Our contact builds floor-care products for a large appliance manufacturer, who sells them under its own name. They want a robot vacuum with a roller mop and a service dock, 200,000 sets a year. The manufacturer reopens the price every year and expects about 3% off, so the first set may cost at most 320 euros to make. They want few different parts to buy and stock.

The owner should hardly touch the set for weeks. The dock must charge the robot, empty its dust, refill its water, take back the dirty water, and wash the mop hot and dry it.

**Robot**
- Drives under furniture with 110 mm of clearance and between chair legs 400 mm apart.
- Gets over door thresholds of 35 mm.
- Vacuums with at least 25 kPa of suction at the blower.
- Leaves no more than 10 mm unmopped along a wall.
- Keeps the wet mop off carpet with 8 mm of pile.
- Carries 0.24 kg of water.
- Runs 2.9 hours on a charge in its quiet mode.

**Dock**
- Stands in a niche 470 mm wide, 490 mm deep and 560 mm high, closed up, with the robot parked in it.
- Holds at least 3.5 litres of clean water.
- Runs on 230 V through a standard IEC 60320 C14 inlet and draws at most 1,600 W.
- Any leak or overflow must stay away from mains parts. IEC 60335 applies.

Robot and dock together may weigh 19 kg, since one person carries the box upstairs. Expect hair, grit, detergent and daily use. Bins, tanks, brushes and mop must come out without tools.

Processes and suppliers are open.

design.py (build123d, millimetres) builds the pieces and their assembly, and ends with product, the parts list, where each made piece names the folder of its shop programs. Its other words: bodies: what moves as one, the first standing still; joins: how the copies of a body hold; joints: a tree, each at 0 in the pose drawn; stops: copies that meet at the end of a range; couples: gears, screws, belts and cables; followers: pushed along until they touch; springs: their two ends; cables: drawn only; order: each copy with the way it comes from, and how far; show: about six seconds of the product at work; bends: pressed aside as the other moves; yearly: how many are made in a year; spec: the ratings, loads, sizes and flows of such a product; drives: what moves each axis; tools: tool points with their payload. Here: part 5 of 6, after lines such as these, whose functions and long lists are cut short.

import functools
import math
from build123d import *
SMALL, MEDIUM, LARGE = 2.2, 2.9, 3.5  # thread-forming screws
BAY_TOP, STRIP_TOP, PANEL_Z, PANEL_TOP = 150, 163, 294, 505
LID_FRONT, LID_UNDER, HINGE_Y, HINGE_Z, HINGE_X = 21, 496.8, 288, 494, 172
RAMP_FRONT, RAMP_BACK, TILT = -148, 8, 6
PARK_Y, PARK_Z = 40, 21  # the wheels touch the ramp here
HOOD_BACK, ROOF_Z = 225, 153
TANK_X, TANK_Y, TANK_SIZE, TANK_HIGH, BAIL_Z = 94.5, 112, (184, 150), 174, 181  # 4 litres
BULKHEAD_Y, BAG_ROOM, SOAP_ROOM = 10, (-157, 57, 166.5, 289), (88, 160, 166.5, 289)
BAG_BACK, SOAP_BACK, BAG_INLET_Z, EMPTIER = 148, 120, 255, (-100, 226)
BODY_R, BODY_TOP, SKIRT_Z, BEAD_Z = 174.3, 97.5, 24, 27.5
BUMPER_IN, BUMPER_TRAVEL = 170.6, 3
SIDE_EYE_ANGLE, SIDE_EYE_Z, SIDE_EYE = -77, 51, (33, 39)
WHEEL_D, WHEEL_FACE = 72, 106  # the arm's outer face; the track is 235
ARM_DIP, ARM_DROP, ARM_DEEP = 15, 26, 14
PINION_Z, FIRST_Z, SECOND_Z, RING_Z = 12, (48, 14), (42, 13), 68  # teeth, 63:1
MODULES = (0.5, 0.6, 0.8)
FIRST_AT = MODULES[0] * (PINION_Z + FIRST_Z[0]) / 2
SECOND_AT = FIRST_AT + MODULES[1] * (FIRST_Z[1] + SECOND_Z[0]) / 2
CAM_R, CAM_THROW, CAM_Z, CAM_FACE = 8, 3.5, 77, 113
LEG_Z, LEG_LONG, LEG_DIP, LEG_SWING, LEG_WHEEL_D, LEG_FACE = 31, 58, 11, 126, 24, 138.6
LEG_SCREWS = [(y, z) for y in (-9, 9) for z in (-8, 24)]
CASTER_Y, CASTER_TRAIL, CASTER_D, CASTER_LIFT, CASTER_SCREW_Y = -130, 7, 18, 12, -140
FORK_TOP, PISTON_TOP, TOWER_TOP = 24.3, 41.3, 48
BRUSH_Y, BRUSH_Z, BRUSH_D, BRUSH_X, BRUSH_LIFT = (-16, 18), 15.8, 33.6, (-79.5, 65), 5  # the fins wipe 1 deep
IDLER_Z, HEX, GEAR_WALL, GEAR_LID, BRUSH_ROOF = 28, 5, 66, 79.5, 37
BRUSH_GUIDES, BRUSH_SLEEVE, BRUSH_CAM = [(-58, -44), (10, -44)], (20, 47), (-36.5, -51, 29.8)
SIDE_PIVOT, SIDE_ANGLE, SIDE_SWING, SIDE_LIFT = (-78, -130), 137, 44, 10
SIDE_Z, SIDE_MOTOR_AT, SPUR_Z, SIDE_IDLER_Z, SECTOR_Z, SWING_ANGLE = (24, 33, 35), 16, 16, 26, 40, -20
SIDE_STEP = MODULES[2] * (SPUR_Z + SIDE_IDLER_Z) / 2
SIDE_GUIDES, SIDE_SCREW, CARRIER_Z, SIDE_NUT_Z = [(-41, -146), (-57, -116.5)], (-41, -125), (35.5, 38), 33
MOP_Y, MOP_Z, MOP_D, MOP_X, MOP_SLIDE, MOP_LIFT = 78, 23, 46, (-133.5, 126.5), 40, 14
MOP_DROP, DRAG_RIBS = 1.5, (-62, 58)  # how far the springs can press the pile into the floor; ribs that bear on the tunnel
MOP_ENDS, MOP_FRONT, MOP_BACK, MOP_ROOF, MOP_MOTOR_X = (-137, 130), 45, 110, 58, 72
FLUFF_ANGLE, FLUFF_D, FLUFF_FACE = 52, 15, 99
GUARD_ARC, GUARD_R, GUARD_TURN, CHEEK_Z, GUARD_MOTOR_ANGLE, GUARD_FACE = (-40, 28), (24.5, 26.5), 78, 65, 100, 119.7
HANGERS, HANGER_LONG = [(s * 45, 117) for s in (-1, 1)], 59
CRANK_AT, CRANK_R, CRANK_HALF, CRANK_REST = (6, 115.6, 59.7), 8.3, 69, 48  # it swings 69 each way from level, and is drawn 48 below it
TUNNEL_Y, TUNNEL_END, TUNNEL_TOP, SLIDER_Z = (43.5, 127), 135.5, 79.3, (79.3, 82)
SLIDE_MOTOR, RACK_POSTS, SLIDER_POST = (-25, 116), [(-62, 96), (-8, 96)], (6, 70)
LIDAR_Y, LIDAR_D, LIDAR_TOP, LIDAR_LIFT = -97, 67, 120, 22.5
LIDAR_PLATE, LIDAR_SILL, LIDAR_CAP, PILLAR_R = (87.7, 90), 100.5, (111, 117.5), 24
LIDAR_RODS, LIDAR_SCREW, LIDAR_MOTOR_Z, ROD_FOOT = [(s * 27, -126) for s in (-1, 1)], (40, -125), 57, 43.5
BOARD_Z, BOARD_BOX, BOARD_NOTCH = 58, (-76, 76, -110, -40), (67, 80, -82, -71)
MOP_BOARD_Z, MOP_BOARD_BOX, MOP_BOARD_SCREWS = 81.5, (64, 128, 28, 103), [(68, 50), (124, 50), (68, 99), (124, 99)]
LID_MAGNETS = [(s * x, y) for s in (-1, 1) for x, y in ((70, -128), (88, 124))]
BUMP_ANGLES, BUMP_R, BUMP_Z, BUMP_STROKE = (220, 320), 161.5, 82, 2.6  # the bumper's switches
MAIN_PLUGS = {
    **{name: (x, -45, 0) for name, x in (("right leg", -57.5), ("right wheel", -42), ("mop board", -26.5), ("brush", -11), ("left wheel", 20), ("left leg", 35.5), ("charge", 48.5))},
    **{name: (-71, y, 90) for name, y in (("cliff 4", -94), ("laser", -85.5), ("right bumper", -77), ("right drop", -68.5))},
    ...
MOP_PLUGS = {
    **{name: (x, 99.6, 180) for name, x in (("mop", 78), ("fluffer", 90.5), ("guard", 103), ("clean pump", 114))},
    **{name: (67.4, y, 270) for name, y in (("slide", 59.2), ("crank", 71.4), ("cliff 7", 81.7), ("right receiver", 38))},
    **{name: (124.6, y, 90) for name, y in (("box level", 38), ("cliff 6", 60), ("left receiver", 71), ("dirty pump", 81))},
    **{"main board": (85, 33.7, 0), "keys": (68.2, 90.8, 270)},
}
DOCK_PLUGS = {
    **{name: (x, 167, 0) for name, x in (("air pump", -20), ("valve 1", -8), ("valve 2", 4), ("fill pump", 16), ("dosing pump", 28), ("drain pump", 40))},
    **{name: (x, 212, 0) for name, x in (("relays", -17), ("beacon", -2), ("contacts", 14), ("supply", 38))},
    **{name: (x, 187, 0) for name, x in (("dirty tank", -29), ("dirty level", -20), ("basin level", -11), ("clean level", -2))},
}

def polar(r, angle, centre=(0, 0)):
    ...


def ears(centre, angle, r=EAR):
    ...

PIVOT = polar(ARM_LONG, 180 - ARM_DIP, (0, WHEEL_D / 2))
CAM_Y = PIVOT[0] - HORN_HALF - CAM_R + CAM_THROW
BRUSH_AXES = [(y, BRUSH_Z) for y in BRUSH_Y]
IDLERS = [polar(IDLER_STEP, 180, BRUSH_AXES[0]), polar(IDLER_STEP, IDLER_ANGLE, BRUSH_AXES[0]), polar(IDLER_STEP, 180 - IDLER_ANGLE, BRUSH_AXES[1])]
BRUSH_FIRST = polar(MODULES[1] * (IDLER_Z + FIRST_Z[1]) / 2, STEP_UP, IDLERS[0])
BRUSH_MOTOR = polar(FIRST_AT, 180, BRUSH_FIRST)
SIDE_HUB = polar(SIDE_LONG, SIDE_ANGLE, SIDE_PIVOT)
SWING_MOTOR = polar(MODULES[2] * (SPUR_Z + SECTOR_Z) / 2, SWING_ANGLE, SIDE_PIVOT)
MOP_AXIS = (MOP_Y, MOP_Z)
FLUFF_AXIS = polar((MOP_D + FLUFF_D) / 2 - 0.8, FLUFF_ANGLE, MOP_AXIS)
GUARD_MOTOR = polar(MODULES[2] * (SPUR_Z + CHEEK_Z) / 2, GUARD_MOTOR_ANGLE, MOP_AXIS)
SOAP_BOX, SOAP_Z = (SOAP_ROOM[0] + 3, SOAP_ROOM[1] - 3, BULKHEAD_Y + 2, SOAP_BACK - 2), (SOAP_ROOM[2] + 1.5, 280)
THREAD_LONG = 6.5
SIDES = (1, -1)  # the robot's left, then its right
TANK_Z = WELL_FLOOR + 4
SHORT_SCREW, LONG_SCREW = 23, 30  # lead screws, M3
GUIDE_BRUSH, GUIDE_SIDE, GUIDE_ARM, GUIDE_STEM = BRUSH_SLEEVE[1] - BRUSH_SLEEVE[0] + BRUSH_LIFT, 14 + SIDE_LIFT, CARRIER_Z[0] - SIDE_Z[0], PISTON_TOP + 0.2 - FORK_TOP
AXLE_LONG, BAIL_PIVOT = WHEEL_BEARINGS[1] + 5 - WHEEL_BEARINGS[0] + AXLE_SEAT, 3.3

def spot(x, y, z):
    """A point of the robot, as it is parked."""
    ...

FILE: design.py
def way(x, y, z):
    return [round(v, 6) for v in (Rot(TILT, 0, 0) * Pos(x, y, z)).position]


UP, DOWN, LEFT, RIGHT, AHEAD, ASTERN = way(0, 0, 1), way(0, 0, -1), way(1, 0, 0), way(-1, 0, 0), way(0, -1, 0), way(0, 1, 0)
ABOVE, BELOW, FRONT, BACK = [0, 0, 1], [0, 0, -1], [0, -1, 0], [0, 1, 0]  # of the dock
HANDS = ("left", "right")


def copies(text, nth=0):
    """'Pin, Screw:2' gives Pin-1, Screw-1, Screw-2; the next set is Pin-2, Screw-3, Screw-4. 'Pin-4' stays as it is."""
    found = []
    for item in text.split(", "):
        name, _, count = item.partition(":")
        count = int(count or 1)
        found += [item] if item[-1].isdigit() and "-" in item or item[0] == "@" else [f"{name}-{nth * count + n + 1}" for n in range(count)]
    return found


def made(material, finish, names, folder=None, **more):
    return {name: {"folder": folder or name.lower().replace(" ", "_"), "material": material, "finish": finish, **more} for name in names.split(", ")}


def stock(what, names, **more):
    return {name: {"bought": what, **more} for name in names.split(", ")}


def unit(what, names, grams, material="ABS", finish="black plastic", **more):
    return stock(what, names, grams=grams, material=material, finish=finish, **more)


def tapped(d, pitch, centres, z0, z1):
    return [{"male": False, "d": d, "pitch": pitch, "from": [*c, z0], "to": [*c, z1]} for c in centres]


def male(d, pitch, z0, z1):
    return [{"male": True, "d": d, "pitch": pitch, "from": [0, 0, z0], "to": [0, 0, z1]}]


def motor(what, cases, shafts, grams, threads=(), lead=None):
    steel = ("mild steel S235", "steel")
    return {**unit(what, cases, grams[0], *steel, **({"threads": list(threads)} if threads else {})), **unit(what, shafts, grams[1], *steel, **({"threads": male(3, 0.5, 1, lead)} if lead else {}))}


def shoulder(d, long, names, kind=""):
    return stock(f"{kind}shoulder screw {d} x {long:g} with a 2.9 thread-forming point", names, material="stainless steel 304", finish="steel", threads=male(MEDIUM, -1.3, 0, -THREAD_LONG))


BLACK, GLOSS, GREY, WHITE = "#242527 plastic", "#0d0d0e plastic", "#55575a plastic", "#e8e6df plastic"
SKIN, ACETAL, NYLON, CAN = "#303134 plastic", "acetal (POM)", "PA6-GF30", tapped(3, 0.5, ears((0, 0), 0, 8.5), 0, -4)
STAINLESS = {"material": "stainless steel 304", "finish": "steel"}  # where it is wet
PIECES = {
    **made("ABS V0", SKIN, "Right side, Left side, Rear shell, Dock lid, Top rail, Ramp, Matt panel"),
    **made("ABS V0", BLACK, "Duct cover, Bay hood, Bag chamber, Muffler, Bag door, Tank well, Valve tray"),
    **made("PBT-GF30", BLACK, "Dock base, Washboard"),  # they bear the heater's 100 degrees, and grow alike
    **made("zinc", "zinc", "Leg, Caster tower, Camera bracket, Battery cover"),
    **made("ABS", "chrome", "Panel frame"),
    **made("ABS", "#6f7072 paint", "Lined panel"),
    **made("ABS", "#cfc3ac paint", "Turret cap"),
    **made("PC", GLOSS, "Gloss strip, Camera window, Side window, Turret window"),
    **made("PC", "#8cc8ff plastic", "Light ring"),
    **made("PP", GREY, "Tank, Tank lid, Tank handle, Detergent box, Detergent lid"),
    **made("PC-ABS", SKIN, "Top shell, Top lid, Bumper, Camera surround, Turret cage, Turret carriage"),
    **made("PC-ABS", BLACK, "Chassis, Cradle, Left wheel case, Right wheel case, Brush housing, Gear lid, Brush guard, Side carrier, Side arm cover, Mop housing, Mop drive end"),
    **made("ABS", BLACK, "Side hub, Spray bar, Gutter, Mop tube, Guard"),
    **made("ABS", GREY, "Dust bin, Bin lid, Clean box, Clean box lid, Dirty box, Dirty box lid"),
    **made(NYLON, BLACK, "Left arm, Right arm, Arm cover, Caster fork, Mop drive hub"),
    **made(ACETAL, BLACK, "Wheel hub, Caster piston, Caster roller, Side arm, Slider, Plain cheek, Toothed cheek, Mop idle end"),
    **made("PA6", BLACK, "Mop idle hub"),
    **made(ACETAL, WHITE, "Second gear, Input idler, Brush idler, Brush gear, Brush journal, Side idler, Side gear, Swing pinion, Rack, Fluffer coupling"),
    **made(ACETAL, WHITE, "Wheel pinion, Brush pinion", "motor_pinion"),
    **made(ACETAL, WHITE, "First gear, Brush step gear", "first_gear"),
    **made("sintered stainless steel", "steel", "Side pinion, Slide pinion, Guard pinion", "spur_pinion"),
    **made("sintered steel", "steel", "Lift cam, Brush cam", "lift_cam"),
    **made("sintered stainless steel", "steel", "Crank"),
    **made("rubber EPDM", BLACK, "Intake flap, Outlet flap, Motor cap"),
    **made("TPU", BLACK, "Tyre, Leg wheel, Front brush, Rear brush, Fluffer"),
    **made("TPE", SKIN, "Keypad, Port seal"),
    **made("foam", BLACK, "Blower seal"),
    **made("stainless steel 304", "steel", "Brush shaft, Scraper, Mop spring"),
    **made("spring steel", "steel", "Wheel spring"),
    **made("stainless spring steel 301", "steel", "Bumper spring", flexible=True),
    **made("phosphor bronze", "nickel", "Dock contact", flexible=True),
    **made("phosphor bronze", "nickel", "Charging contact"),
    **made("FR4", "#1d6b3a plastic", "Main board, Mop board, Key board, Dock board"),
    **stock("TAPPING 2.2x6.5", "Dock contact screw, Dock board screw, Battery screw, Sensor screw, Contact screw, Arm screw, Cam motor screw, Drop sensor screw, Caster motor screw, Gear lid screw, Brush lift screw, Carrier screw, Side cover screw, Slider motor screw"),
    **stock("TAPPING 2.2x6.5", "Scraper screw, Mop end screw, Fluffer motor screw, Guard motor screw", **STAINLESS),
    **stock("TAPPING 2.2x6.5", "Box screw, Water pump screw, Main board screw, Mop board screw, Camera screw, Turret motor screw, Cage screw, Bumper switch screw, Key board screw"),
    **stock("TAPPING 2.2x9.5", "Side motor screw"),
    **stock("TAPPING 2.9x9.5", "Duct screw, Inlet screw, Unit screw, Tray unit screw, Dock pump screw, Laser screw, Wheel case screw, Tower screw, Cradle screw, Blower screw, Rack screw, Bracket screw, Bumper spring screw, Shell screw"),
    **stock("TAPPING 2.9x9.5", "Heater screw", **STAINLESS),
    **stock("TAPPING 2.9x13", "Rail screw"),
    **stock("TAPPING 3.5x13", "Ramp screw, Hood screw, Chamber screw, Emptying blower screw, Muffler screw, Tray screw, Well screw, Foot screw, Head screw"),
    **stock("ISO7045 M3x5", "Wheel motor screw, Mop motor screw"),  # all machine screws go in with thread locker
    **stock("ISO7045 M3x6", "Leg motor screw, Brush motor screw"),
    **stock("ISO7045 M2.5x5", "Scanner screw"),
    **stock("washer-head screw 2.9 x 7, thread-forming", "Slider screw, Bumper screw", material="mild steel S235", finish="zinc steel", threads=male(MEDIUM, -1.3, 0, -7)),
    **shoulder(5, AXLE_LONG, "Wheel axle"),
    **shoulder(5, GUIDE_STEM, "Caster stem"),
    **shoulder(4, GUIDE_BRUSH, "Brush guide", "PTFE-coated "),
    **shoulder(4, GUIDE_SIDE, "Side guide"),
    **shoulder(4, GUIDE_ARM, "Side pivot"),
    **shoulder(4, HANGER_LONG, "Hanger rod", "PTFE-coated "),
    **shoulder(4, BAIL_PIVOT, "Handle pivot", "low-head "),
    **{name: {"bought": f"coiled spring pin ISO 8750 {size}", "material": "stainless spring steel 301", "finish": "steel"} for name, size in (("Hinge pin", "2.5 x 45"), ("Caster pin", "3 x 24"))},
    **stock("ISO2338 3x10", "Side pin"),
    **stock("ISO2338 3x14", "First pin, Gear pin"),
    **stock("hardened pin 3 x 20, knurled 6 at one end", "Second pin", material="stainless steel 420", finish="steel"),
    **stock("ISO2338 4x60", "Turret rod"),
    **stock("ISO2338 5x10", "Mop pin", **STAINLESS),
    **stock("hardened and ground headed pin 4 x 9.7, stepped to 3 and knurled at its point", "Leg pin", material="stainless steel 420", finish="steel"),
    **unit("drawn cup roller clutch HF0406 with knurled cup, 4 x 8 x 6, 0.34 N m", "Leg freewheel", 1, "bearing steel 100Cr6", "steel"),  # it locks when the wheel would roll backward
    **unit("torque limiter 8 x 6 with knurled sleeve, for a shaft of 3 with a flat, 0.12 N m", "Swing clutch", 1.5, "stainless steel 420", "steel"),  # a blow of 6 N folds the side arm in
    **stock("ground shaft 3 h6 x 225.5", "Fluffer shaft", material="stainless steel 304", finish="steel"),
    **stock("ORING 11x1.5", "Heater seal", material="silicone"),
    **stock("MAGNET 6x2", "Chamber magnet, Panel magnet, Shell magnet, Lid magnet"),
    **stock("INSERT M3x4", "Caster nut, Side nut, Turret nut"),
    **stock("BEARING 685", "Wheel bearing inner ring, Wheel bearing outer ring"),
    **stock("BEARING 685", "Mop bearing inner ring, Mop bearing outer ring", material="stainless steel 420"),  # this and the next with rubber seals on both sides
    **stock("BEARING 683", "Fluffer bearing inner ring, Fluffer bearing outer ring", material="stainless steel 420"),
    **motor("DC motor 370 with knurled shaft and Hall encoder, 14.4 V 12 W", "Wheel motor, Brush motor", "Wheel rotor, Brush rotor", (60, 0.8), CAN),
    **motor("N20 gear motor 298:1 with Hall encoder, 12 V 1 W", "Cam motor, Brush lift motor, Swing motor, Slide motor, Mop lift motor", "Cam shaft, Brush lift shaft, Swing shaft, Slide shaft, Mop lift shaft", (12, 1)),
    **motor("sealed N20 gear motor 298:1 with Hall encoder, IP67, 12 V 1 W", "Guard motor", "Guard shaft", (14, 1)),
    **motor("N20 gear motor 100:1 with Hall encoder, 12 V 1.5 W", "Side brush motor", "Side brush shaft", (12, 1)),
    **motor("sealed N20 gear motor 15:1 with Hall encoder, IP67, 12 V 1.5 W", "Fluffer motor", "Fluffer motor shaft", (13, 1)),
    **motor("N20 gear motor 15:1 with M3 x 23 lead screw and Hall encoder, 12 V 1 W", "Caster motor, Side lift motor", "Caster lead screw, Side lead screw", (11, 2), lead=SHORT_SCREW),
    **motor("N20 gear motor 10:1 with M3 x 30 lead screw and Hall encoder, 12 V 1 W", "Turret motor", "Turret lead screw", (11, 2), lead=LONG_SCREW),
    **motor("self-locking worm gear motor 600:1 with Hall encoder, 14.4 V 6 W", "Leg motor", "Leg shaft", (165, 7), tapped(3, 0.5, LEG_SCREWS, 0, -5)),
    **motor("gear motor 25 mm 78:1 with shaft seal and Hall encoder, 14.4 V 8 W", "Mop motor", "Mop shaft", (98, 4), CAN),
    **unit("time-of-flight lidar scanner with its motor, 5 V 1.5 W", "Lidar scanner base", 28, threads=tapped(2.5, 0.45, ears((0, 0), 0, 12), 0, 4)),
    **unit("time-of-flight lidar scanner with its motor, 5 V 1.5 W", "Lidar scanner head", 14, "PC", GLOSS),
    **unit("brushless suction blower 30 kPa with driver, 14.4 V 90 W", "Blower", 190),
    **unit("lithium-ion battery pack 4S2P 14.4 V 6.4 Ah with protection, thermistor and blade socket", "Battery", 397, finish="blue plastic"),
    **unit("blind-mating battery plug, three floating blades, 15 A", "Battery plug", 2, "PA6-GF30 V0"),
    **unit("pleated filter cartridge E11 with a soft rim", "Filter", 18, "PP", WHITE),
    **unit("diaphragm pump 5 V 1.5 W", "Water pump", 26),
    **unit("infrared reflex sensor 3.3 V", "Cliff sensor, Wheel drop sensor", 1),
    **unit("infrared reflex sensor 3.3 V in a sealed barrel of 8", "Tank sensor", 1),
    **unit("self-adhesive capacitive level sensor 3.3 V, analogue output, sealed", "Basin level sensor, Tank level sensor, Box level sensor", 1),
    **unit("micro switch with sprung plunger, trips at 0.6 of 2.6 mm, 0.3 N", "Bumper switch", 1),
    **unit("micro switch with sprung plunger, trips at 0.6 of 2.6 mm, 0.3 N", "Bumper switch plunger", 0.1, ACETAL, WHITE),
    **unit("self-adhesive 2.4 GHz antenna with U.FL lead", "Antenna", 1, "FR4"),
    **unit("cartridge air valve 14 with silicone diaphragm, opens at 4 kPa", "Bin air valve", 0.6, "ABS", GREY),
    **unit("washable filter foam 30 ppi, 250 x 6.5 x 6", "Gutter strainer", 0.4, "foam"),
    **unit("ultrasonic carpet sensor 3.3 V", "Carpet sensor", 4),
    **unit("loudspeaker 8 ohm 2 W", "Speaker", 9),
    **unit("line laser wall sensor 3.3 V, class 1", "Side laser", 8),
    **unit("infrared receiver and transmitter 3.3 V", "Dock receiver", 1),
    **unit("camera module 3.3 V", "Camera", 4, finish=GLOSS),
    **unit("LED fill lamp with light sensor, 5 V 0.5 W", "Lamp", 3, "PC", "#c9ccd0 plastic"),
    **unit("LED ring, blue, 5 V 0.3 W", "LED ring", 3, "FR4", WHITE),
    **unit("hose elbow 4 x 3", "Spray elbow", 0.3, "ABS", WHITE),
    **unit("hose elbow 6 x 4 for hot water", "Basin elbow, Tray elbow", 0.6, "PBT-GF30", WHITE),
    **unit("drip nozzle 3 with a peg of 4", "Dirty spout", 0.3, "ABS", WHITE),
    **unit("hose elbow 4 x 3 with a dip tube of 44", "Pickup elbow", 0.7, "ABS", WHITE),
    **unit("hose elbow 4 x 3 with a dip tube of 65", "Clean elbow", 0.9, "ABS", WHITE),
    **unit("cartridge valve 11 with funnel, opened by a nozzle", "Refill valve, Drain valve", 1, "ABS", GREY),
    **unit("cartridge valve 8 in PP, opened by a nozzle", "Detergent valve", 0.4, "PP", GREY),
    **unit("self-adhesive nylon vent membrane 9", "Box vent", 0.1, "PA6", WHITE),
    **stock("self-adhesive EPDM foam tape 3 x 2", "Door tape, Bin tape, Box tape", material="foam", finish=BLACK),
    **stock("self-adhesive soft PU foam tape 3 x 3", "Inlet tape", material="foam", finish=BLACK),
    **unit("bristle tuft, nylon filaments", "Bristle tuft", 1, "rubber", GREY),
    **unit("microfibre roller sleeve 46 x 38 x 260", "Mop pile", 45, "felt", "#8a8d92 plastic"),
    **unit("PTC heating plate 230 V 400 W with thermostat and thermal fuse, sealed, with earth stud", "Washboard heater", 160, "aluminium 6061-T6", "aluminium"),
    **unit("enclosed mains module 230 V to 20 V 3 A with fuse and four relay outputs, class II", "Mains module", 290),
    **unit("hot-air dryer unit 230 V 80 W with fan, thermostat and thermal fuse", "Dryer", 210),
    **unit("vacuum blower 230 V 700 W with thermal fuse", "Emptying blower", 950),
    **unit("diaphragm pump 20 V 6 W", "Dock pump", 75),
    **unit("dosing pump 20 V 6 W with two inlets", "Dosing pump", 75),
    **unit("flow heater 230 V 1200 W with thermostat and thermal fuse, insulated, with earth tab", "Flow heater", 340, "PA6-GF30"),
    **unit("air pump 20 V 10 W", "Air pump", 165),
    **unit("solenoid water valve 20 V 4 W", "Water valve", 70),
    **unit("infrared beacon and receiver 5 V", "Beacon", 2, finish=GLOSS),
    **unit("flanged mains inlet IEC 60320 C14, 250 V 10 A", "Mains inlet", 12),
    **unit("soft bulkhead nozzle 10 x 29", "Refill spout", 1.5, "TPU", GREY),
    **unit("soft bulkhead nozzle 10 x 28", "Drain spout", 1.5, "TPU", GREY),
    **unit("soft bulkhead nozzle 8 x 7", "Detergent port", 1, "TPU", GREY),
    **unit("tank coupling 12, socket", "Tank socket", 3, "ABS", GREY),
    **unit("tank coupling 12, plug with check valve", "Tank valve", 3, "PP", GREY),
    **unit("vacuum hose 28 x 2", "Dust hose", 65, "rubber", BLACK),
    **unit("dust bag 3.2 litres with collar", "Dust bag", 35, "felt", WHITE),
}

ROBOT_FRAME = (
    "Chassis, Battery, Battery plug, Battery cover, Battery screw:2, Cliff sensor:7, Carpet sensor, Speaker, Sensor screw:11, Side laser, Laser screw, Charging contact:2, Contact screw:2, "
    "Left wheel case, Right wheel case, Wheel case screw:6, Wheel spring:2, Cam motor:2, Cam motor screw:4, Wheel drop sensor:2, Drop sensor screw:2, Leg motor:2, Leg motor screw:8, "
    "Caster tower, Tower screw:2, Caster motor, Caster motor screw:2, Brush guide:2, Brush lift motor, Brush lift screw:2, Cradle, Cradle screw:4, Blower, Blower screw:2, Blower seal, Inlet tape, "
    "Side guide:2, Side nut, Rack, Rack screw:2, Slider screw, Clean box, Clean box lid, Box screw, Clean elbow, Refill valve, Box vent, Dirty spout, Water pump:2, Water pump screw:2, "
    "Main board, Main board screw:4, Mop board, Mop board screw:4, Camera bracket, Bracket screw:2, Camera:2, Camera screw:4, Lamp, Turret rod:2, Turret motor, Turret motor screw:2, "
    "Bumper screw:3, Bumper spring, Bumper spring screw, Top shell, Shell screw:6, Bumper switch:2, Bumper switch screw:4, Box level sensor, Antenna, Dock receiver:2, Key board, Key board screw:2, Keypad, Shell magnet:4, "
    "Top lid, Lid magnet:4, Dust bin, Intake flap, Outlet flap, Bin air valve:2, Filter, Bin lid, Bin tape, Dirty box, Dirty box lid, Box tape, Drain valve"
)
BODIES, JOINTS, JOINS, COUPLES, STOPS, DRIVES = {"dock": ["Dock base-1"]}, [], [], [], [], []


def joint(name, kind, parent, members, at, axis, span=None, nth=0, **more):
    """A body, and the joint of the same name that moves it."""
    BODIES[name] = copies(members, nth)
    JOINTS.append({"name": name, "type": kind, "on": parent, "moves": name, "at": at, "axis": axis, **({"range": span} if span else {}), **more})


def join(how, *pairs, nth=0):
    """Each pair: pieces, and the one piece that they are joined to."""
    JOINS.extend([a, copies(host, nth)[0], how] for guests, host in pairs for a in copies(guests, nth))


def couple(follows, driver, ratio, between, nth=0):
    COUPLES.append({"follows": follows, "drive": driver, "ratio": ratio, "between": copies(between, nth)})


def stop(name, at, between, nth=0):
    STOPS.append({"joint": name, "at": at, "between": copies(between, nth)})


def drive(name, by, rated, peak, speed, nth=0):
    DRIVES.append({"joint": name, "by": copies(by, nth), "rated": rated, "peak": peak, "speed": speed})


def across(yz, x=0):
    return spot(x, *yz)


# The robot on its ramp, and its wheel modules
UNDOCK, LEAD = 330, 360 / 0.5  # mm from the dock to the floor; degrees of a lead screw to the mm
MOP_DOWN, MOP_UP, BRUSH_UP = CRANK_REST - CRANK_HALF, CRANK_REST + CRANK_HALF, 119  # of the mop's crank and the brushes' cam
joint("robot", "turn-slide", "dock", ROBOT_FRAME, spot(0, 0, WHEEL_D / 2), [0, -math.sqrt(1 - (PARK_Z / UNDOCK) ** 2), -PARK_Z / UNDOCK], {"slide": [0, UNDOCK], "turn": [-TILT, 0]}, about=LEFT, loose=True, after={"brush cam": BRUSH_UP, "mop crank": MOP_UP})
for k, (hand, s) in enumerate(zip(HANDS, SIDES)):
    arm, x = f"{hand} arm", s * WHEEL_FACE
    joint(arm, "hinge", "robot", f"{hand.title()} arm-1, Arm cover, Arm screw:3, Wheel motor, Wheel motor screw:2, First pin, Second pin, Wheel axle, Wheel bearing inner ring:2", across(PIVOT, x), RIGHT, [0, ARM_DROP], k)
    joint(f"{hand} wheel", "hinge", arm, "Wheel hub, Tyre, Wheel bearing outer ring:2", spot(x, 0, WHEEL_D / 2), LEFT, nth=k)
    for name, members, reach in (("second gear", "Second gear", SECOND_AT), ("first gear", "First gear", FIRST_AT), ("rotor", "Wheel rotor, Wheel pinion", 0)):
        joint(f"{hand} {name}", "hinge", arm, members, across(polar(reach, -ARM_DIP, PIVOT), x), LEFT, nth=k)
    couple(f"{hand} second gear", f"{hand} wheel", RING_Z / SECOND_Z[1], "Second gear, Wheel hub", k)
    couple(f"{hand} first gear", f"{hand} second gear", -SECOND_Z[0] / FIRST_Z[1], "First gear, Second gear", k)
    couple(f"{hand} rotor", f"{hand} first gear", -FIRST_Z[0] / PINION_Z, "Wheel pinion, First gear", k)
    joint(f"{hand} cam", "hinge", "robot", "Cam shaft, Lift cam", spot(x, CAM_Y, CAM_Z), LEFT, [0, 180], k)
    joint(f"{hand} leg", "hinge", "robot", "Leg shaft, Leg, Leg pin", spot(s * LEG_FACE, 0, LEG_Z), LEFT, [0, LEG_SWING], k)
    joint(f"{hand} leg wheel", "hinge", f"{hand} leg", "Leg wheel, Leg freewheel", across(polar(LEG_LONG, 180 + LEG_DIP, (0, LEG_Z)), s * LEG_FACE), LEFT, nth=k)
    stop(arm, ARM_DROP, f"{hand.title()} arm-1, {hand.title()} wheel case-1")
    for end in (0, 180):
        stop(f"{hand} cam", end, f"Lift cam, {hand.title()} wheel case-1", k)
    drive(f"{hand} wheel", "Wheel motor, Wheel rotor", 0.5, 1.5, 480, k)
    drive(f"{hand} cam", "Cam motor, Cam shaft", 0.2, 0.45, 90, k)
    drive(f"{hand} leg", "Leg motor, Leg shaft", 2, 3.5, 60, k)
    join("press", ("First pin, Second pin", "Arm cover"), ("Wheel pinion", "Wheel rotor"), ("Tyre, Wheel bearing outer ring:2", "Wheel hub"), ("Leg pin", "Leg"), ("Leg freewheel", "Leg wheel"), nth=k)
    join("glue", ("Leg", "Leg shaft"), ("Lift cam", "Cam shaft"), nth=k)  # on all metal hubs the flat drives, and retaining compound keeps them on

# Caster
joint("caster lift", "slide", "robot", "Caster piston, Caster nut", spot(0, CASTER_Y, PISTON_TOP), DOWN, [0, CASTER_LIFT])
joint("caster screw", "hinge", "robot", "Caster lead screw", spot(0, CASTER_SCREW_Y, TOWER_TOP), UP)
joint("caster swivel", "hinge", "caster lift", "Caster fork, Caster stem, Caster pin", spot(0, CASTER_Y, FORK_TOP), UP)
joint("caster roller", "hinge", "caster swivel", "Caster roller", spot(0, CASTER_Y + CASTER_TRAIL, CASTER_D / 2), LEFT)
couple("caster screw", "caster lift", LEAD, "Caster lead screw, Caster nut")
drive("caster lift", "Caster motor, Caster lead screw", 30, 60, 8)
stop("caster lift", 0, "Caster piston, Caster tower")
stop("caster lift", CASTER_LIFT, "Caster piston, Chassis")
join("press", ("Caster nut", "Caster piston"), ("Caster pin", "Caster fork"))

# Main brushes
joint("brush lift", "slide", "robot", "Brush housing, Gear lid, Gear lid screw:3, Brush motor, Brush motor screw:2, Gear pin:3, Brush guard", spot(*BRUSH_GUIDES[0], BRUSH_ROOF), UP, [0, BRUSH_LIFT])
joint("brush cam", "hinge", "robot", "Brush lift shaft, Brush cam", spot(*BRUSH_CAM), RIGHT, [0, BRUSH_UP])
for k, name in enumerate(("front brush", "rear brush")):
    joint(name, "hinge", "brush lift", f"{name.capitalize()}-1, Brush shaft, Brush journal, Brush gear", across(BRUSH_AXES[k]), LEFT, nth=k)
    join("press", ("Brush journal", "Brush shaft"), ("Brush shaft, Brush gear", f"{name.capitalize()}-1"), nth=k)  # the hexagons drive by their form, and the brush pulls off its dog
    joint(f"brush idler {k + 1}", "hinge", "brush lift", "Brush idler", across(IDLERS[k + 1], GEAR_WALL), LEFT, nth=k)
joint("input idler", "hinge", "brush lift", "Input idler", across(IDLERS[0], GEAR_WALL), LEFT)
joint("brush step gear", "hinge", "brush lift", "Brush step gear", across(BRUSH_FIRST, GEAR_WALL), LEFT)
joint("brush rotor", "hinge", "brush lift", "Brush rotor, Brush pinion", across(BRUSH_MOTOR, GEAR_WALL), LEFT)
couple("input idler", "front brush", -1, "Input idler-1, Brush gear-1")
couple("brush idler 1", "front brush", -1, "Brush idler-1, Brush gear-1")
couple("brush idler 2", "brush idler 1", -1, "Brush idler-2, Brush idler-1")
couple("rear brush", "brush idler 2", -1, "Brush gear-2, Brush idler-2")
couple("brush step gear", "input idler", -IDLER_Z / FIRST_Z[1], "Brush step gear, Input idler")
couple("brush rotor", "brush step gear", -FIRST_Z[0] / PINION_Z, "Brush pinion, Brush step gear")
drive("front brush", "Brush motor, Brush rotor", 0.06, 0.2, 7200)
drive("brush cam", "Brush lift motor, Brush lift shaft", 0.2, 0.45, 120)
stop("brush lift", 0, "Brush housing, Chassis")
stop("brush lift", BRUSH_LIFT, "Brush housing, Brush guide")
join("press", ("Gear pin:3", "Brush housing"), ("Brush pinion", "Brush rotor"))
join("glue", ("Brush cam", "Brush lift shaft"))
join("snap", ("Brush guard", "Brush housing"))

# Side brush
joint("side lift", "slide", "robot", "Side carrier, Side lift motor, Swing motor, Carrier screw:4, Side pivot", spot(*SIDE_GUIDES[0], CARRIER_Z[1]), UP, [0, SIDE_LIFT])
joint("side screw", "hinge", "side lift", "Side lead screw", spot(*SIDE_SCREW, CARRIER_Z[1]), UP)
joint("side swing", "hinge", "side lift", "Side arm, Side arm cover, Side cover screw:2, Side brush motor, Side motor screw:2, Side pin", spot(*SIDE_PIVOT, SIDE_Z[1]), UP, [0, SIDE_SWING])
joint("swing pinion", "hinge", "side lift", "Swing shaft, Swing clutch, Swing pinion", spot(*SWING_MOTOR, SIDE_Z[1]), UP)
joint("side brush", "hinge", "side swing", "Side gear, Side hub, Bristle tuft:3", spot(*SIDE_HUB, SIDE_Z[0]), UP)
joint("side idler", "hinge", "side swing", "Side idler", spot(*polar(SIDE_MOTOR_AT + SIDE_STEP, SIDE_ANGLE, SIDE_PIVOT), SIDE_Z[1]), UP)
joint("side pinion", "hinge", "side swing", "Side brush shaft, Side pinion", spot(*polar(SIDE_MOTOR_AT, SIDE_ANGLE, SIDE_PIVOT), SIDE_Z[1]), UP)
couple("side screw", "side lift", LEAD, "Side lead screw, Side nut")
couple("swing pinion", "side swing", -SECTOR_Z / SPUR_Z, "Swing pinion, Side arm")
couple("side idler", "side brush", -SPUR_Z / SIDE_IDLER_Z, "Side idler, Side gear")
couple("side pinion", "side idler", -SIDE_IDLER_Z / SPUR_Z, "Side pinion, Side idler")
drive("side lift", "Side lift motor, Side lead screw", 30, 60, 8)
drive("side swing", "Swing motor, Swing shaft", 0.25, 0.3, 60)  # its clutch slips above this
drive("side brush", "Side brush motor, Side brush shaft", 0.04, 0.15, 1200)
stop("side swing", 0, "Side arm, Chassis")
stop("side lift", 0, "Side carrier, Chassis")
stop("side lift", SIDE_LIFT, "Side carrier, Side guide")
join("press", ("Side nut", "Chassis"), ("Swing pinion", "Swing clutch"), ("Side pin", "Side arm"))
join("glue", ("Bristle tuft:3", "Side hub"), ("Swing clutch", "Swing shaft"), ("Side pinion", "Side brush shaft"))
join("snap", ("Side hub", "Side gear"))

# Mop
MOP_FRAME = "Mop housing, Spray bar, Gutter, Gutter strainer, Scraper, Scraper screw:3, Spray elbow, Pickup elbow, Mop drive end, Mop idle end, Mop end screw:2, Mop motor, Motor cap, Mop motor screw:2, Mop pin, Mop bearing inner ring"
joint("mop slide", "slide", "robot", "Slider, Slide motor, Mop lift motor, Slider motor screw:4, Hanger rod:2, Mop spring:2", spot(*SLIDER_POST, SLIDER_Z[0]), RIGHT, [0, MOP_SLIDE])
joint("slide pinion", "hinge", "mop slide", "Slide shaft, Slide pinion", spot(*SLIDE_MOTOR, SLIDER_Z[1]), UP)
joint("mop crank", "hinge", "mop slide", "Mop lift shaft, Crank", spot(*CRANK_AT), LEFT, [MOP_DOWN, MOP_UP])
joint("mop lift", "slide", "mop slide", MOP_FRAME + ", Fluffer motor, Fluffer motor screw:2, Fluffer bearing outer ring, Guard motor, Guard motor screw:2", spot(*HANGERS[0], MOP_ROOF), UP, [-MOP_DROP, MOP_LIFT])
joint("mop", "hinge", "mop lift", "Mop shaft, Mop drive hub, Mop tube, Mop pile, Mop idle hub, Mop bearing outer ring", across(MOP_AXIS), LEFT)
joint("fluffer", "hinge", "mop lift", "Fluffer motor shaft, Fluffer coupling, Fluffer, Fluffer shaft, Fluffer bearing inner ring", across(FLUFF_AXIS), LEFT)
joint("guard", "hinge", "mop lift", "Guard, Plain cheek, Toothed cheek", across(MOP_AXIS), RIGHT, [0, GUARD_TURN], after={"mop crank": MOP_UP})
joint("guard pinion", "hinge", "mop lift", "Guard shaft, Guard pinion", across(GUARD_MOTOR, GUARD_FACE), RIGHT)
couple("slide pinion", "mop slide", math.degrees(2 / MODULES[2] / SPUR_Z), "Slide pinion, Rack")
couple("guard pinion", "guard", -CHEEK_Z / SPUR_Z, "Guard pinion, Toothed cheek")
drive("mop slide", "Slide motor, Slide shaft", 25, 60, 20)
drive("mop crank", "Mop lift motor, Mop lift shaft", 0.2, 0.45, 100)
drive("mop", "Mop motor, Mop shaft", 0.4, 1.2, 600)
drive("fluffer", "Fluffer motor, Fluffer motor shaft", 0.008, 0.025, 6000)
drive("guard", "Guard motor, Guard shaft", 0.6, 1.5, 45)
stop("mop slide", 0, "Slider, Chassis")
stop("mop slide", MOP_SLIDE, "Slider, Chassis")
stop("mop lift", -MOP_DROP, "Mop housing, Hanger rod")
stop("mop lift", MOP_LIFT, "Mop housing, Slider")
join("glue", ("Slide pinion", "Slide shaft"), ("Crank", "Mop lift shaft"), ("Guard pinion", "Guard shaft"))
join("snap", ("Mop idle end", "Mop housing"))
join("press", ("Mop pin, Fluffer bearing outer ring", "Mop idle end"), ("Motor cap", "Mop drive end"), ("Gutter strainer", "Gutter"))  # with the roller out, two fingers pull the strainer
join("press", ("Mop bearing outer ring", "Mop idle hub"), ("Fluffer, Fluffer coupling", "Fluffer shaft"), ("Fluffer coupling", "Fluffer motor shaft"), ("Plain cheek, Toothed cheek", "Guard"))
join("weld", ("Spray bar", "Mop housing"))  # all welds are ultrasonic
join("glue", ("Gutter, Spray elbow, Pickup elbow", "Mop housing"), ("Mop pile, Mop drive hub, Mop idle hub", "Mop tube"))

# Turret, bumper, and what the hand takes off
joint("turret lift", "slide", "robot", "Turret carriage, Turret nut, Lidar scanner base, Scanner screw:2, Turret window, Turret cage, Cage screw:4, LED ring, Light ring, Turret cap", spot(*LIDAR_RODS[0], LIDAR_PLATE[0]), UP, [-LIDAR_LIFT, 0])
joint("turret screw", "hinge", "robot", "Turret lead screw", spot(*LIDAR_SCREW, LIDAR_MOTOR_Z), UP)
joint("lidar", "hinge", "turret lift", "Lidar scanner head", spot(0, LIDAR_Y, LIDAR_SILL), UP)
joint("bumper", "slide", "robot", "Bumper, Camera surround, Camera window, Side window", spot(0, -BODY_R, SKIRT_Z), ASTERN, [0, BUMPER_TRAVEL])
for k, turn in enumerate(BUMP_ANGLES):
    joint(f"bumper switch {k + 1}", "slide", "robot", "Bumper switch plunger", spot(*polar(BUMP_R, turn), BUMP_Z), way(*polar(-1, turn), 0), [0, BUMP_STROKE], k)
couple("turret screw", "turret lift", -LEAD, "Turret lead screw, Turret nut")
drive("turret lift", "Turret motor, Turret lead screw", 20, 40, 12)
drive("lidar", "Lidar scanner base, Lidar scanner head", 0.001, 0.003, 2160)
stop("turret lift", 0, "Turret carriage, Top shell")
stop("turret lift", -LIDAR_LIFT, "Turret carriage, Chassis")
stop("bumper", 0, "Bumper, Chassis")
stop("bumper", BUMPER_TRAVEL, "Bumper, Chassis")
join("press", ("Turret rod:2", "Chassis"), ("Turret nut", "Turret carriage"))  # all three nuts are knurled and go in hot
join("press", ("Bin tape", "Dust bin"), ("Box tape", "Dirty box"))  # the lids plug in on their tape, and a hand pulls them off
join("glue", ("Dock receiver:2, Dirty spout, Keypad, Box level sensor, Antenna", "Top shell"), ("Battery plug", "Chassis"), ("Intake flap, Outlet flap, Bin air valve:2", "Dust bin"), ("Clean elbow, Box vent", "Clean box lid"), ("Refill valve", "Clean box"), ("Drain valve", "Dirty box"))
join("glue", ("Bin tape", "Bin lid"), ("Box tape", "Dirty box lid"), ("Inlet tape", "Cradle"), ("Turret window", "Turret carriage"))
join("glue", ("LED ring, Light ring", "Turret cage"), ("Turret cap", "Light ring"), ("Camera surround, Side window", "Bumper"), ("Camera window", "Camera surround"), ("Blower seal", "Blower"), ("Lamp", "Camera bracket"), ("Shell magnet:4", "Top shell"), ("Lid magnet:4", "Top lid"))
join("weld", ("Clean box lid", "Clean box"))
for k in range(len(LID_MAGNETS)):
    join("magnet", ("Lid magnet", "Shell magnet"), nth=k)
join("rests", ("Dust bin", "Cradle"), ("Dirty box", "Chassis"))  # the bin lifts out; the box clicks over its detents and pulls out astern

# Dock
joint("dock lid", "hinge", "dock", "Dock lid", [0, HINGE_Y, HINGE_Z], [-1, 0, 0], [0, 95], holds_by="hand")
joint("matt panel", "slide", "dock", "Matt panel, Gloss strip, Panel magnet:4", [0, 0, PANEL_Z], FRONT, [0, 200], loose=True)  # its magnets hold it
joint("bag door", "slide", "dock", "Bag door, Door tape", [0, BULKHEAD_Y, BAG_INLET_Z], FRONT, [0, 15], comes_out=True)
joint("detergent box", "slide", "dock", "Detergent box, Detergent lid, Detergent valve:2", [SOAP_ROOM[0], BULKHEAD_Y, SOAP_Z[0]], FRONT, [0, 120], comes_out=True)
for k, s in enumerate(SIDES):
    joint(f"tank {k + 1}", "slide", "dock", "Tank, Tank lid, Tank valve", [s * TANK_X, TANK_Y, TANK_Z], ABOVE, [0, 210], k, lifts_off=True, comes_out=True, after={"dock lid": 95})
    joint(f"handle {k + 1}", "hinge", f"tank {k + 1}", "Tank handle, Handle pivot:2", [s * TANK_X, TANK_Y, TANK_Z + BAIL_Z], [-1, 0, 0], [0, 180], k, holds_by="hand", after={"dock lid": 95})
    join("weld", ("Tank valve", "Tank"), nth=k)
    join("rests", ("Tank lid", "Tank"), nth=k)
join("press", ("Dust hose, Dust bag", "Bag chamber"), ("Dust hose", "Dock base"), ("Hinge pin:2", "Tank well"))  # hose and bag stretch over their spigots, and a hand pulls the bag off
join("rests", ("Detergent lid", "Detergent box"), ("Washboard", "Dock base"))
join("weld", ("Detergent valve:2", "Detergent box"))
join("glue", ("Refill spout, Drain spout, Beacon", "Bay hood"), ("Lined panel", "Panel frame"), ("Chamber magnet:4, Detergent port:2", "Bag chamber"), ("Panel magnet:4, Gloss strip", "Matt panel"))
join("glue", ("Basin elbow:4, Port seal, Basin level sensor", "Dock base"), ("Tank socket:2, Tank level sensor:2, Tank sensor", "Tank well"), ("Tray elbow", "Valve tray"), ("Door tape", "Bag door"))


def put(source, texts, travel=60, nth=0):
    """Steps, parted by semicolons, that all come from one side."""
    return [{"put": copies(text, nth), "from": source, "travel": travel} for text in texts.split("; ")]


def steer(text, *moves, turn=way):
    return [{"put": copies(text), "path": [turn(*move) for move in moves]}]


def group(name, first, *steps, nth=0):
    return [{"group": name, "steps": [{"put": copies(first, nth)}] + sum(steps, [])}]


def wheel_module(k):
    hand, (out, inward) = HANDS[k], ((LEFT, RIGHT), (RIGHT, LEFT))[k]
    mine = functools.partial(put, nth=k)
    bearings = [f"Wheel bearing inner ring-{n}, Wheel bearing outer ring-{n}" for n in (2 * k + 1, 2 * k + 2)]
    return (
        group(f"{hand} wheel", "Wheel hub", put(inward, bearings[0], 30), put(out, bearings[1], 30), mine(out, "Tyre", 30), nth=k)
        + group(f"{hand} cover", "Arm cover", mine(out, "First pin, Second pin", 25), nth=k)
        + group(f"{hand} arm", f"{hand.title()} arm-1", mine(out, "Wheel motor, Wheel rotor"), mine(inward, f"Wheel motor screw:2; Wheel pinion; Second gear; First gear; @{hand} cover; Arm screw:3", 30), mine(out, f"@{hand} wheel; Wheel axle"))
        + group(f"{hand} leg wheel", "Leg wheel", mine(out, "Leg freewheel", 10), nth=k)
        + group(f"{hand} leg", "Leg", mine(inward, f"@{hand} leg wheel; Leg pin", 20), nth=k)
        + group(f"{hand} module", f"{hand.title()} wheel case-1", mine(out, "Leg motor, Leg shaft; Cam motor, Cam shaft; Cam motor screw:2; Wheel drop sensor; Drop sensor screw"), mine(inward, f"Leg motor screw:4; @{hand} leg; Lift cam; @{hand} arm; Wheel spring", 70))
    )


ORDER = (
    wheel_module(0) + wheel_module(1)
    + group("fork", "Caster fork", put(DOWN, "Caster roller", 30), put(LEFT, "Caster pin", 35))
    + group("caster", "Caster piston", put(UP, "Caster nut", 10), put(DOWN, "@fork", 30), put(UP, "Caster stem", 30), put(UP, "Caster tower; Caster motor, Caster lead screw; Caster motor screw:2", 45))
    + group("front brush", "Front brush", put(RIGHT, "Brush shaft; Brush journal", 150))
    + group("rear brush", "Rear brush", put(RIGHT, "Brush shaft; Brush journal", 150, 1))
    + group("brushes", "Brush housing", steer("Brush motor, Brush rotor", (-14, 0, 0), (0, -40, 0)), put(DOWN, "@front brush; @rear brush; Brush guard", 40),
            put(LEFT, "Brush motor screw:2; Gear pin:3; Brush gear:2; Input idler, Brush idler-1; Brush idler-2; Brush step gear; Brush pinion; Gear lid; Gear lid screw:3", 30))
    + group("brush lifter", "Brush lift motor, Brush lift shaft", put(RIGHT, "Brush cam", 15))
    + group("side cover", "Side arm cover", put(UP, "Side brush motor, Side brush shaft", 20), put(DOWN, "Side pinion", 15))
    + group("side arm", "Side arm", put(UP, "Side gear; Side pin; Side idler; @side cover; Side cover screw:2, Side motor screw:2", 45))
    + group("swing pinion", "Swing pinion", put(UP, "Swing clutch", 10))
    + group("side drive", "Side carrier", put(UP, "Side lift motor, Side lead screw; Swing motor, Swing shaft; Carrier screw:4", 45), put(DOWN, "@swing pinion; @side arm; Side pivot", 50))
    + group("side brush", "Side hub", put(DOWN, "Bristle tuft:3", 15))
    + group("slider", "Slider", put(DOWN, "Slide motor, Slide shaft; Slider motor screw-1, Slider motor screw-2", 40), put(UP, "Slide pinion", 15),
            put(LEFT, "Mop lift motor, Mop lift shaft; Slider motor screw-3, Slider motor screw-4", 12), steer("Crank", (-7, 0, 0), (0, 30, 0)))
    + group("guard drive", "Guard motor, Guard shaft", put(LEFT, "Guard pinion", 15))
    + group("fluffer", "Fluffer shaft", put(RIGHT, "Fluffer", 230), put(LEFT, "Fluffer coupling", 15))
    + group("roller", "Mop tube", put(RIGHT, "Mop pile; Mop idle hub; Mop bearing inner ring, Mop bearing outer ring", 270), put(LEFT, "Mop drive hub", 80))
    + group("drive end", "Mop drive end", put(LEFT, "Mop motor, Mop shaft; Motor cap", 80), put(RIGHT, "Mop motor screw:2; Toothed cheek; @guard drive; Guard motor screw:2", 70),
            steer("Fluffer motor, Fluffer motor shaft", (0, *polar(30, FLUFF_ANGLE))), put(RIGHT, "Fluffer motor screw:2", 40))
    + group("idle end", "Mop idle end", put(LEFT, "Mop pin; Fluffer bearing inner ring, Fluffer bearing outer ring; Plain cheek", 20))
    + group("gutter", "Gutter", put(UP, "Gutter strainer", 15))
    + group("mop", "Mop housing", put(DOWN, "Spray bar; Scraper; Scraper screw:3; @gutter"), put(UP, "Spray elbow, Pickup elbow"), put(LEFT, "@drive end", 80), put(LEFT, "Mop end screw:2", 10),
            put(RIGHT, "@roller; @fluffer; Guard", 280), put(RIGHT, "@idle end", 20))
    + group("cage", "Turret cage", put(UP, "LED ring; Light ring; Turret cap", 15))
    + group("turret", "Turret carriage", put(UP, "Lidar scanner base, Lidar scanner head; Turret window; @cage", 40), put(DOWN, "Turret nut; Scanner screw:2; Cage screw:4", 40))
    + group("cameras", "Camera bracket", put(ASTERN, "Camera:2; Camera screw:4", 25), put(AHEAD, "Lamp", 15))
    + group("eyes", "Camera surround", put(ASTERN, "Camera window", 30))
    + group("bumper", "Bumper", put(way(*polar(1, 90 + SIDE_EYE_ANGLE), 0), "Side window", 20))
    + group("clean box", "Clean box", put(ASTERN, "Refill valve", 15), put(UP, "Clean box lid; Clean elbow, Box vent", 75))
    + group("box lid", "Dirty box lid", put(DOWN, "Box tape", 10))
    + group("dirty box", "Dirty box", put(ASTERN, "Drain valve", 15), put(UP, "@box lid", 10))
    + group("bin lid", "Bin lid", put(DOWN, "Bin tape", 15))
    + group("bin", "Dust bin", steer("Bin air valve:2", (3, 0, 0), (0, 0, 45)), put(DOWN, "Outlet flap", 10), put(UP, "Intake flap; Filter; @bin lid", 45))
    + group("blower", "Blower", put(RIGHT, "Blower seal", 10))
    + group("shell", "Top shell", put(UP, "Shell magnet:4, Keypad", 15), put(DOWN, "Key board, Dirty spout, Box level sensor, Antenna; Bumper switch-1, Bumper switch plunger-1; Bumper switch-2, Bumper switch plunger-2; Key board screw:2, Bumper switch screw:4", 75), put(ASTERN, "Dock receiver:2", 50))
    + group("top lid", "Top lid", put(DOWN, "Lid magnet:4", 10))
    + group("robot", "Chassis",
            put(DOWN, "Battery plug"),
            put(UP, "Cliff sensor:7, Carpet sensor, Speaker, Charging contact:2, Side nut, Turret rod:2; Sensor screw:11, Contact screw:2; @caster; Tower screw:2; @left module; @right module; Wheel case screw:6", 100),
            put(UP, "@brush lifter; Brush lift screw:2; @brushes; Brush guide:2; @side drive; Side guide:2; Cradle; Cradle screw:4, Inlet tape; @blower; Blower screw:2; @slider; Rack; Rack screw:2, Slider screw", 100),
            put(DOWN, "@side brush; Mop spring:2", 80), steer("@mop", (-6, 0, 0), (0, 0, -80)), put(DOWN, "Hanger rod:2", 85),
            put(UP, "Water pump:2; Water pump screw:2; @clean box; Box screw; Main board; Main board screw:4; Mop board; Mop board screw:4; Turret motor, Turret lead screw", 100),
            put(UP, "Turret motor screw:2; @bumper; Bumper screw:3; Side laser; Laser screw; Bumper spring; Bumper spring screw; @cameras; Bracket screw:2; @turret; @shell; Shell screw:6; @bin; @top lid", 100),
            put(AHEAD, "@eyes", 25), steer("@dirty box", (0, 0, 0.43), (0, 50, 0)), put(DOWN, "Battery; Battery cover; Battery screw:2"))
    + group("hood", "Bay hood", put(BACK, "Refill spout, Drain spout, Beacon", 30), put(ABOVE, "Dock pump:2, Dosing pump, Dock board; Dock pump screw:6, Dock board screw:4", 150))
    + group("chamber", "Bag chamber", put(BACK, "Emptying blower, Detergent port:2; Emptying blower screw:4; Muffler; Muffler screw:2", 140), put(FRONT, "Chamber magnet:4", 10))
    + group("tray", "Valve tray", put(ABOVE, "Flow heater, Air pump, Water valve:2; Tray unit screw:8", 110), put(BELOW, "Tray elbow", 10))
    + group("front panel", "Panel frame", put(FRONT, "Lined panel", 10))
    + group("well", "Tank well", put(ABOVE, "Tank socket:2, Top rail", 215), put(BACK, "Tank level sensor:2, Tank sensor", 15), put(FRONT, "@front panel", 40), put(BELOW, "Rail screw:3; @tray", 200), put(ABOVE, "Tray screw:4", 20))

    + group("rear", "Rear shell", put(FRONT, "Mains inlet; Inlet screw:2", 25))
    + group("heater", "Washboard heater", put(BELOW, "Heater seal", 15))
    + group("bag door", "Bag door", put(BACK, "Door tape", 12))
    + group("matt panel", "Matt panel", put(BACK, "Panel magnet:4", 10), put(FRONT, "Gloss strip", 10))
    + group("detergent", "Detergent box", put(BACK, "Detergent valve:2", 15), put(ABOVE, "Detergent lid", 10))
    + sum((group(f"tank {k + 1}", "Tank", put(ABOVE, "Tank valve; Tank lid; Tank handle", 200, k), put([1, 0, 0], f"Handle pivot-{2 * k + 1}", 15), put([-1, 0, 0], f"Handle pivot-{2 * k + 2}", 15), nth=k) for k in range(2)), [])
    + [{"put": ["Dock base-1"]}]
    + put(BELOW, "Basin elbow:4; Duct cover; Duct screw:6; Ramp; Ramp screw:2", 30) + put(BACK, "Basin level sensor", 10)
    + put(ABOVE, "@heater, Port seal, Dock contact:2, Mains module, Dryer; Heater screw:2, Dock contact screw:2, Unit screw:4; Washboard; @hood; Hood screw:4; Dust hose", 300)
    + put(FRONT, "@chamber", 290) + put(ABOVE, "Chamber screw:3; @well; Well screw:4", 220)
    + put([1, 0, 0], "Right side", 30) + put([-1, 0, 0], "Left side", 30) + put(BACK, "@rear", 160)
    + put(BELOW, "Foot screw:8", 20) + put(ABOVE, "Head screw:8", 25)
    + put(ABOVE, "@tank 1; @tank 2; Dock lid", 215)
    + steer("Hinge pin-1", (-48, 0, 0), (0, 15, 0), turn=lambda *v: list(v)) + steer("Hinge pin-2", (48, 0, 0), (0, 15, 0), turn=lambda *v: list(v))
    + put(FRONT, "Dust bag; @bag door, @detergent; @matt panel", 160) + steer("@robot", (0, -8, 0), (0, -3, 6), (0, -370, 0), turn=lambda *v: list(v))
)


def driving(far, pitch, caster, cams):
    """So far out of the dock, with the chassis lifted to clear the ramp."""
    turned_by = lambda d: round(math.degrees(2 * far / d))
    return {"robot.slide": far, "robot.turn": pitch, "caster lift": caster, "caster roller": turned_by(CASTER_D), "lidar": 180 + 2 * far, **{f"{hand} {name}": value for hand in HANDS for name, value in (("wheel", turned_by(WHEEL_D)), ("cam", cams))}}


def working(turns):
    return {"front brush": 540 * turns, "side brush": 540 * turns, "mop": -360 * turns, "fluffer": 720 * turns, "lidar": 1080 + 360 * turns}


# Cables and hoses: diameter, and the finish of each core. Of a ribbon, only the supply and the return are drawn
RED, DARK, BEND = "red plastic", "black rubber", 3.5  # BEND: radius, in diameters
FINE, SIGNAL, POWER, HEAVY, MAINS = (0.4, RED, DARK), (0.8, RED, DARK), (1.2, RED, DARK), (2, RED, DARK), (2.2, "#6b4226 plastic", "blue plastic")
PLUS, MINUS, PACK_PLUS, PACK_MINUS, SENSE = (1.2, RED), (1.2, DARK), (2, RED), (2, DARK), (0.8, WHITE)
EARTH, FLAT, COAX, TUBE, HOSE = (2, "#7fb53a plastic"), (0.4, WHITE), (1.1, DARK), (3.5, "clear"), (5, "clear")


def rounded(corners, r):
    """Points and directions along a line whose corners are rounded to r."""
    corners = [Vector(corner) for corner in corners]
    legs = [(b - a).normalized() for a, b in zip(corners, corners[1:])]
    yield corners[0], legs[0]
    for corner, u, v in zip(corners[1:], legs, legs[1:]):
        half = math.radians(u.get_angle(v)) / 2
        yield corner - u * r * math.tan(half), u
        yield corner + (v - u).normalized() * r * (1 / math.cos(half) - 1), (u + v).normalized()
        yield corner + v * r * math.tan(half), v
    yield corners[-1], legs[-1]


def cable(kind, *corners, body="robot", then=None):
    """Its cores, side by side. then: a body that moves, and the corners on it; the loop between the two is longest as parked."""
    d, *finishes = kind
    cores, middle, side = [{"d": d, "finish": finish, "through": []} for finish in finishes], (len(finishes) - 1) / 2, Vector(1, 0.1, 0)
    for name, *run in filter(None, ((body, *corners), then)):
        for point, along in rounded(run, (BEND + middle) * d):
            side = (side - along * side.dot(along)).normalized()
            for k, core in enumerate(cores):
                at = point + side * d * (k - middle)
                core["through"].append([name, list(at), list(along)] if name == "dock" else [name, spot(*at), way(*along)])
    return cores


def on_top(plugs, board_z, name, z):
    """Out of an upright socket, up to z."""
    return [(*plugs[name][:2], level) for level in (board_z + 1.6, z)]


def on_mop(name, reach):
    """Out of a side socket of the mop board."""
    x, y, turn = MOP_PLUGS[name]
    return [(*polar(r, turn - 90, (x, y)), MOP_BOARD_Z + 3.4) for r in (0, reach)]


on_main, on_dock, dock_cable = functools.partial(on_top, MAIN_PLUGS, BOARD_Z), functools.partial(on_top, DOCK_PLUGS, ROOF_Z + 6), functools.partial(cable, body="dock")

# Rails
#   230 V 7 A: inlet, to the mains module's fuse and four relays. MAINS cables to both heaters, dryer and emptying blower. Only one of the heaters and that blower runs at a time.
#     An EARTH wire from the inlet to each heater.
#   20 V 3 A: mains module, to the dock board. A MOSFET and a POWER cable for each pump and each valve, and through a shunt and a 3 A fuse for the contacts.
#     5 V for the relays and for the beacon, which also hears the robot. 3.3 V for the level sensors of basin and tanks and for the dirty tank's sensor, by SIGNAL cables.
#   14.4 V 10 A: battery, 10 A fuse on the main board; a BQ24650 charges it from the contacts with 1.6 A. HEAVY cable to the blower, which has its own driver.
#     A DRV8870 bridge for each motor, whose cable carries the Hall encoder too. Shunts limit wheels, legs and brush to 1.8 A, the mop to 1.5 A and the small gearmotors to 0.44 A.
#     Main board: wheels, legs and brush by POWER cables; cams, brush lift, caster, turret, side brush, swing and side lift by SIGNAL cables.
#     Mop board, behind a 3 A fuse: mop, fluffer, guard, slide and lift by SIGNAL cables.
#   5 V 2 A: a converter on each board; the main board's runs from the contacts too. Lidar, light ring, lamp and speaker there; a MOSFET for each water pump on the mop board.
#   3.3 V 1 A: from 5 V. Main board: controllers, cameras, bumper switches, five cliff sensors and the drop, carpet and wall sensors.
#     Mop board: the infrared links to the dock, two cliff sensors, the dirty box's level sensor and the keys.
#   Any key stops the drives, as does a wheel drop sensor unless the legs are out. Each lift finds its zero against its stop, at the current limit.
#   The pumps dose by time, and both detergents together
CABLES = [
    # Robot: leads
    *cable(SIGNAL, *on_main("lidar", 63.5), (59, -92, 68), (60, -85, 67), (56, -85, 67), then=("turret lift", (30, -85, 86.1), (0, -83, 86.1), (0, -83, 90))),  # lidar and light ring
    *cable(FINE, (10.3, -79.2, 95), (12.3, -75.8, 95), (12.3, -75.8, 113), body="turret lift"),  # light ring
    *cable(SIGNAL, *on_mop("slide", 66.9), (-8, 83, 85.5), (-3, 83, 85.5), then=("mop slide", (45, 83, 85.5), (49, 83, 85.5), (47, 97, 87), (-13, 131, 86), (-32, 123, 84), (-33, 120, 50), (-25, 116, 47), (-25, 116, 51.8))),  # slide motor
    *cable(SIGNAL, *on_mop("crank", 0.9), (-6, 80, 88), (-8, 86, 85.5), (-3, 86, 85.5), then=("mop slide", (45, 86, 85.5), (47, 86, 85.5), (50, 89, 83), (37, 112, 88), (37.5, 115.6, 59.7), (33.5, 115.6, 59.7))),  # mop lift motor
    *cable(SIGNAL, *on_mop("guard", 7.9), (95, 108, 75), (85, 85, 75), (57, 78, 75), (56, 86, 74.5), (60, 86, 74.5), then=("mop lift", (112, 86, 61), (116, 86, 61), (115, 84, 55), (94, 85, 51), (93.7, 79.3, 54.9))),  # guard motor
    *cable(SIGNAL, *on_mop("mop", 17.4), (68, 126, 72), (55, 90, 74.5), (60, 90, 74.5), then=("mop lift", (112, 90, 61), (115, 90, 61), (122, 117, 41), (134, 103, 14), (133.5, 78, 30), (129, 78, 30))),  # mop motor
    *cable(SIGNAL, *on_mop("fluffer", 2.9), (63, 123, 72), (54, 94, 74.5), (60, 94, 74.5), then=("mop lift", (112, 94, 61), (115, 94, 61), (121, 107, 55), (125, 108.5, 46.4), (125, 104.6, 46.4))),  # fluffer motor
    *cable(PACK_PLUS, (69.5, -64.3, 59.6), (69.5, -64.3, 80), (71, -79.3, 80), (71, -79.3, 57.8)),  # battery, plus
    *cable(PACK_MINUS, (69.5, -60.3, 59.6), (69.5, -60.3, 73), (75, -77, 83), (71, -73.7, 60.5), (71, -73.7, 57.8)),  # battery, minus
    *cable(SENSE, (69.5, -56.3, 59.6), (69.5, -56.3, 78), (66, -65, 76), (71, -76.5, 60.5), (71, -76.5, 57.8)),  # battery, thermistor
    *cable(HEAVY, *on_main("blower", 79), (70, -29, 77), (68, -16, 70.8)),  # blower
    *cable(POWER, *on_main("mop board", 72.5), *on_mop("main board", 61)[::-1]),  # mop board
    *cable(POWER, *on_main("left wheel", 71.5), (140, -91, 74), (152.5, -52, 49.9), (143.5, -52, 49.9), then=("left arm", (143, -52, 49.9), (142, -52, 49.9))),  # left wheel motor
    *cable(POWER, *on_main("left leg", 65.5), (109, -78, 88), (156.4, -15, 83), (156.4, -12.2, 83)),  # left leg motor
    *cable(SIGNAL, *on_main("left cam", 63.5), (130, -103, 68), (145.5, -61, 77), (140.5, -61, 77)),  # left cam motor
    *cable(SIGNAL, *on_main("left drop", 62.5), (109, -84, 86), (121.5, -35, 82.5), (116.6, -35, 82.5)),  # left wheel drop sensor
    *cable(SIGNAL, *on_main("left bumper", 69), (87, -97, 72), (123.7, -103.8, 74), (123.7, -103.8, 78.4)),  # left bumper switch
    *cable(SIGNAL, *on_main("left camera", 63.5), (32, -149, 61.5), (32, -150.8, 61.5)),  # left camera
    *cable(SIGNAL, *on_mop("left receiver", 13), (135, 99, 84), (104, 132.5, 80), (104, 132.5, 64)),  # left dock receiver
    *cable(PLUS, *on_main("charge", 63), (65, -7, 88), (89, 103, 88), (95, 130, 64), (94, 137, 32), (88.7, 138.7, 27.5), (88.7, 138.7, 24.5)),  # left charging contact
    *cable(POWER, *on_main("right wheel", 70.5), (-138, -94, 75), (-153.5, -52, 49.9), (-143.5, -52, 49.9), then=("right arm", (-143, -52, 49.9), (-142, -52, 49.9))),  # right wheel motor
    *cable(POWER, *on_main("right leg", 68.5), (-109, -80, 86), (-156.4, -15, 83), (-156.4, -12.2, 83)),  # right leg motor
    *cable(SIGNAL, *on_main("right cam", 63.5), (-137, -85, 74), (-145.5, -61, 77), (-140.5, -61, 77)),  # right cam motor
    *cable(SIGNAL, *on_main("right drop", 73.5), (-108, -72, 89), (-121.5, -35, 82.5), (-116.6, -35, 82.5)),  # right wheel drop sensor
    *cable(SIGNAL, *on_main("right bumper", 68), (-98, -99, 73), (-123.7, -103.8, 74), (-123.7, -103.8, 78.4)),  # right bumper switch
    *cable(SIGNAL, *on_main("right camera", 64.5), (-48, -129, 66), (-32, -148, 61.5), (-32, -150.8, 61.5)),  # right camera
    *cable(SIGNAL, *on_mop("right receiver", 28.5), (-21, 139, 86), (-104, 132.5, 88.5), (-104, 132.5, 64)),  # right dock receiver
    *cable(MINUS, *on_main("charge", 65.5), (60, -8, 88), (53, 13, 88), (-90, 111, 88), (-88.7, 138.7, 80.5), (-88.7, 138.7, 24.5)),  # right charging contact
    *cable(POWER, *on_main("brush", 72), (10, -40, 73), (23, -38, 56), (31.5, -58, 51.5), (31.5, -58, 43.8), then=("brush lift", (31.5, -58, 38), (31.5, -58, 36.9))),  # brush motor
    *cable(SIGNAL, *on_main("side lift", 74.5), (-41, -125, 82), (-41, -125, 77), then=("side lift", (-41, -125, 66.5), (-41, -125, 65.5))),  # side lift motor
    *cable(SIGNAL, *on_main("swing", 70.5), (-57, -137.7, 82), (-57, -137.7, 77), then=("side lift", (-57, -137.7, 66.5), (-57, -137.7, 65.5))),  # swing motor
    *cable(SIGNAL, *on_main("side brush", 75.5), (-92, -124.7, 88.5), (-92, -124.7, 83.5), then=("side swing", (-89.7, -119.1, 65), (-89.7, -119.1, 64))),  # side brush motor
    *cable(SIGNAL, *on_main("brush lift", 66), (0, -36, 67), (-14, -44, 45), (-3, -51, 29.8), (-9, -51, 29.8)),  # brush lift motor
    *cable(SIGNAL, *on_main("caster", 80.5), (0, -140, 79.5), (0, -140, 75.5)),  # caster motor
    *cable(SIGNAL, *on_main("turret", 64.5), (48, -112, 62), (47, -123, 26), (40, -125, 25.5), (40, -125, 29.5)),  # turret motor
    *cable(SIGNAL, *on_main("cliff 1", 71), (58, -140, 46), (58, -140, 21.6)),  # cliff sensor 1
    *cable(SIGNAL, *on_main("cliff 2", 63.5), (-68, -111, 66), (-67, -113, 26), (-58, -142, 25.5), (-58, -142, 21.6)),  # cliff sensor 2
    *cable(SIGNAL, *on_main("cliff 3", 75.5), (124, -89, 60.5), (124, -89, 21.6)),  # cliff sensor 3
    *cable(SIGNAL, *on_main("cliff 4", 64.5), (-86, -99, 59.5), (-86, -99, 21.6)),  # cliff sensor 4
    *cable(SIGNAL, *on_main("cliff 5", 66.5), (-98, -95, 64), (-134.5, -78.5, 36.5), (-134.5, -78.5, 21.6)),  # cliff sensor 5
    *cable(SIGNAL, *on_mop("cliff 6", 18.5), (131, 97, 88), (103, 130, 80), (92, 143, 31), (77.5, 134.5, 26), (77.5, 134.5, 21.6)),  # cliff sensor 6
    *cable(SIGNAL, *on_mop("cliff 7", 30.5), (-18, 124, 88), (-81, 134.5, 85), (-81, 134.5, 21.6)),  # cliff sensor 7
    *cable(SIGNAL, *on_mop("box level", 5.5), (130, 87, 88), (108, 122, 88), (-18, 132, 88), (-44, 143, 88.5), (-45, 143, 88.5)),  # dirty box's level
    *cable(SIGNAL, *on_main("carpet", 67), (76, -124, 62), (76, -124, 25)),  # carpet sensor
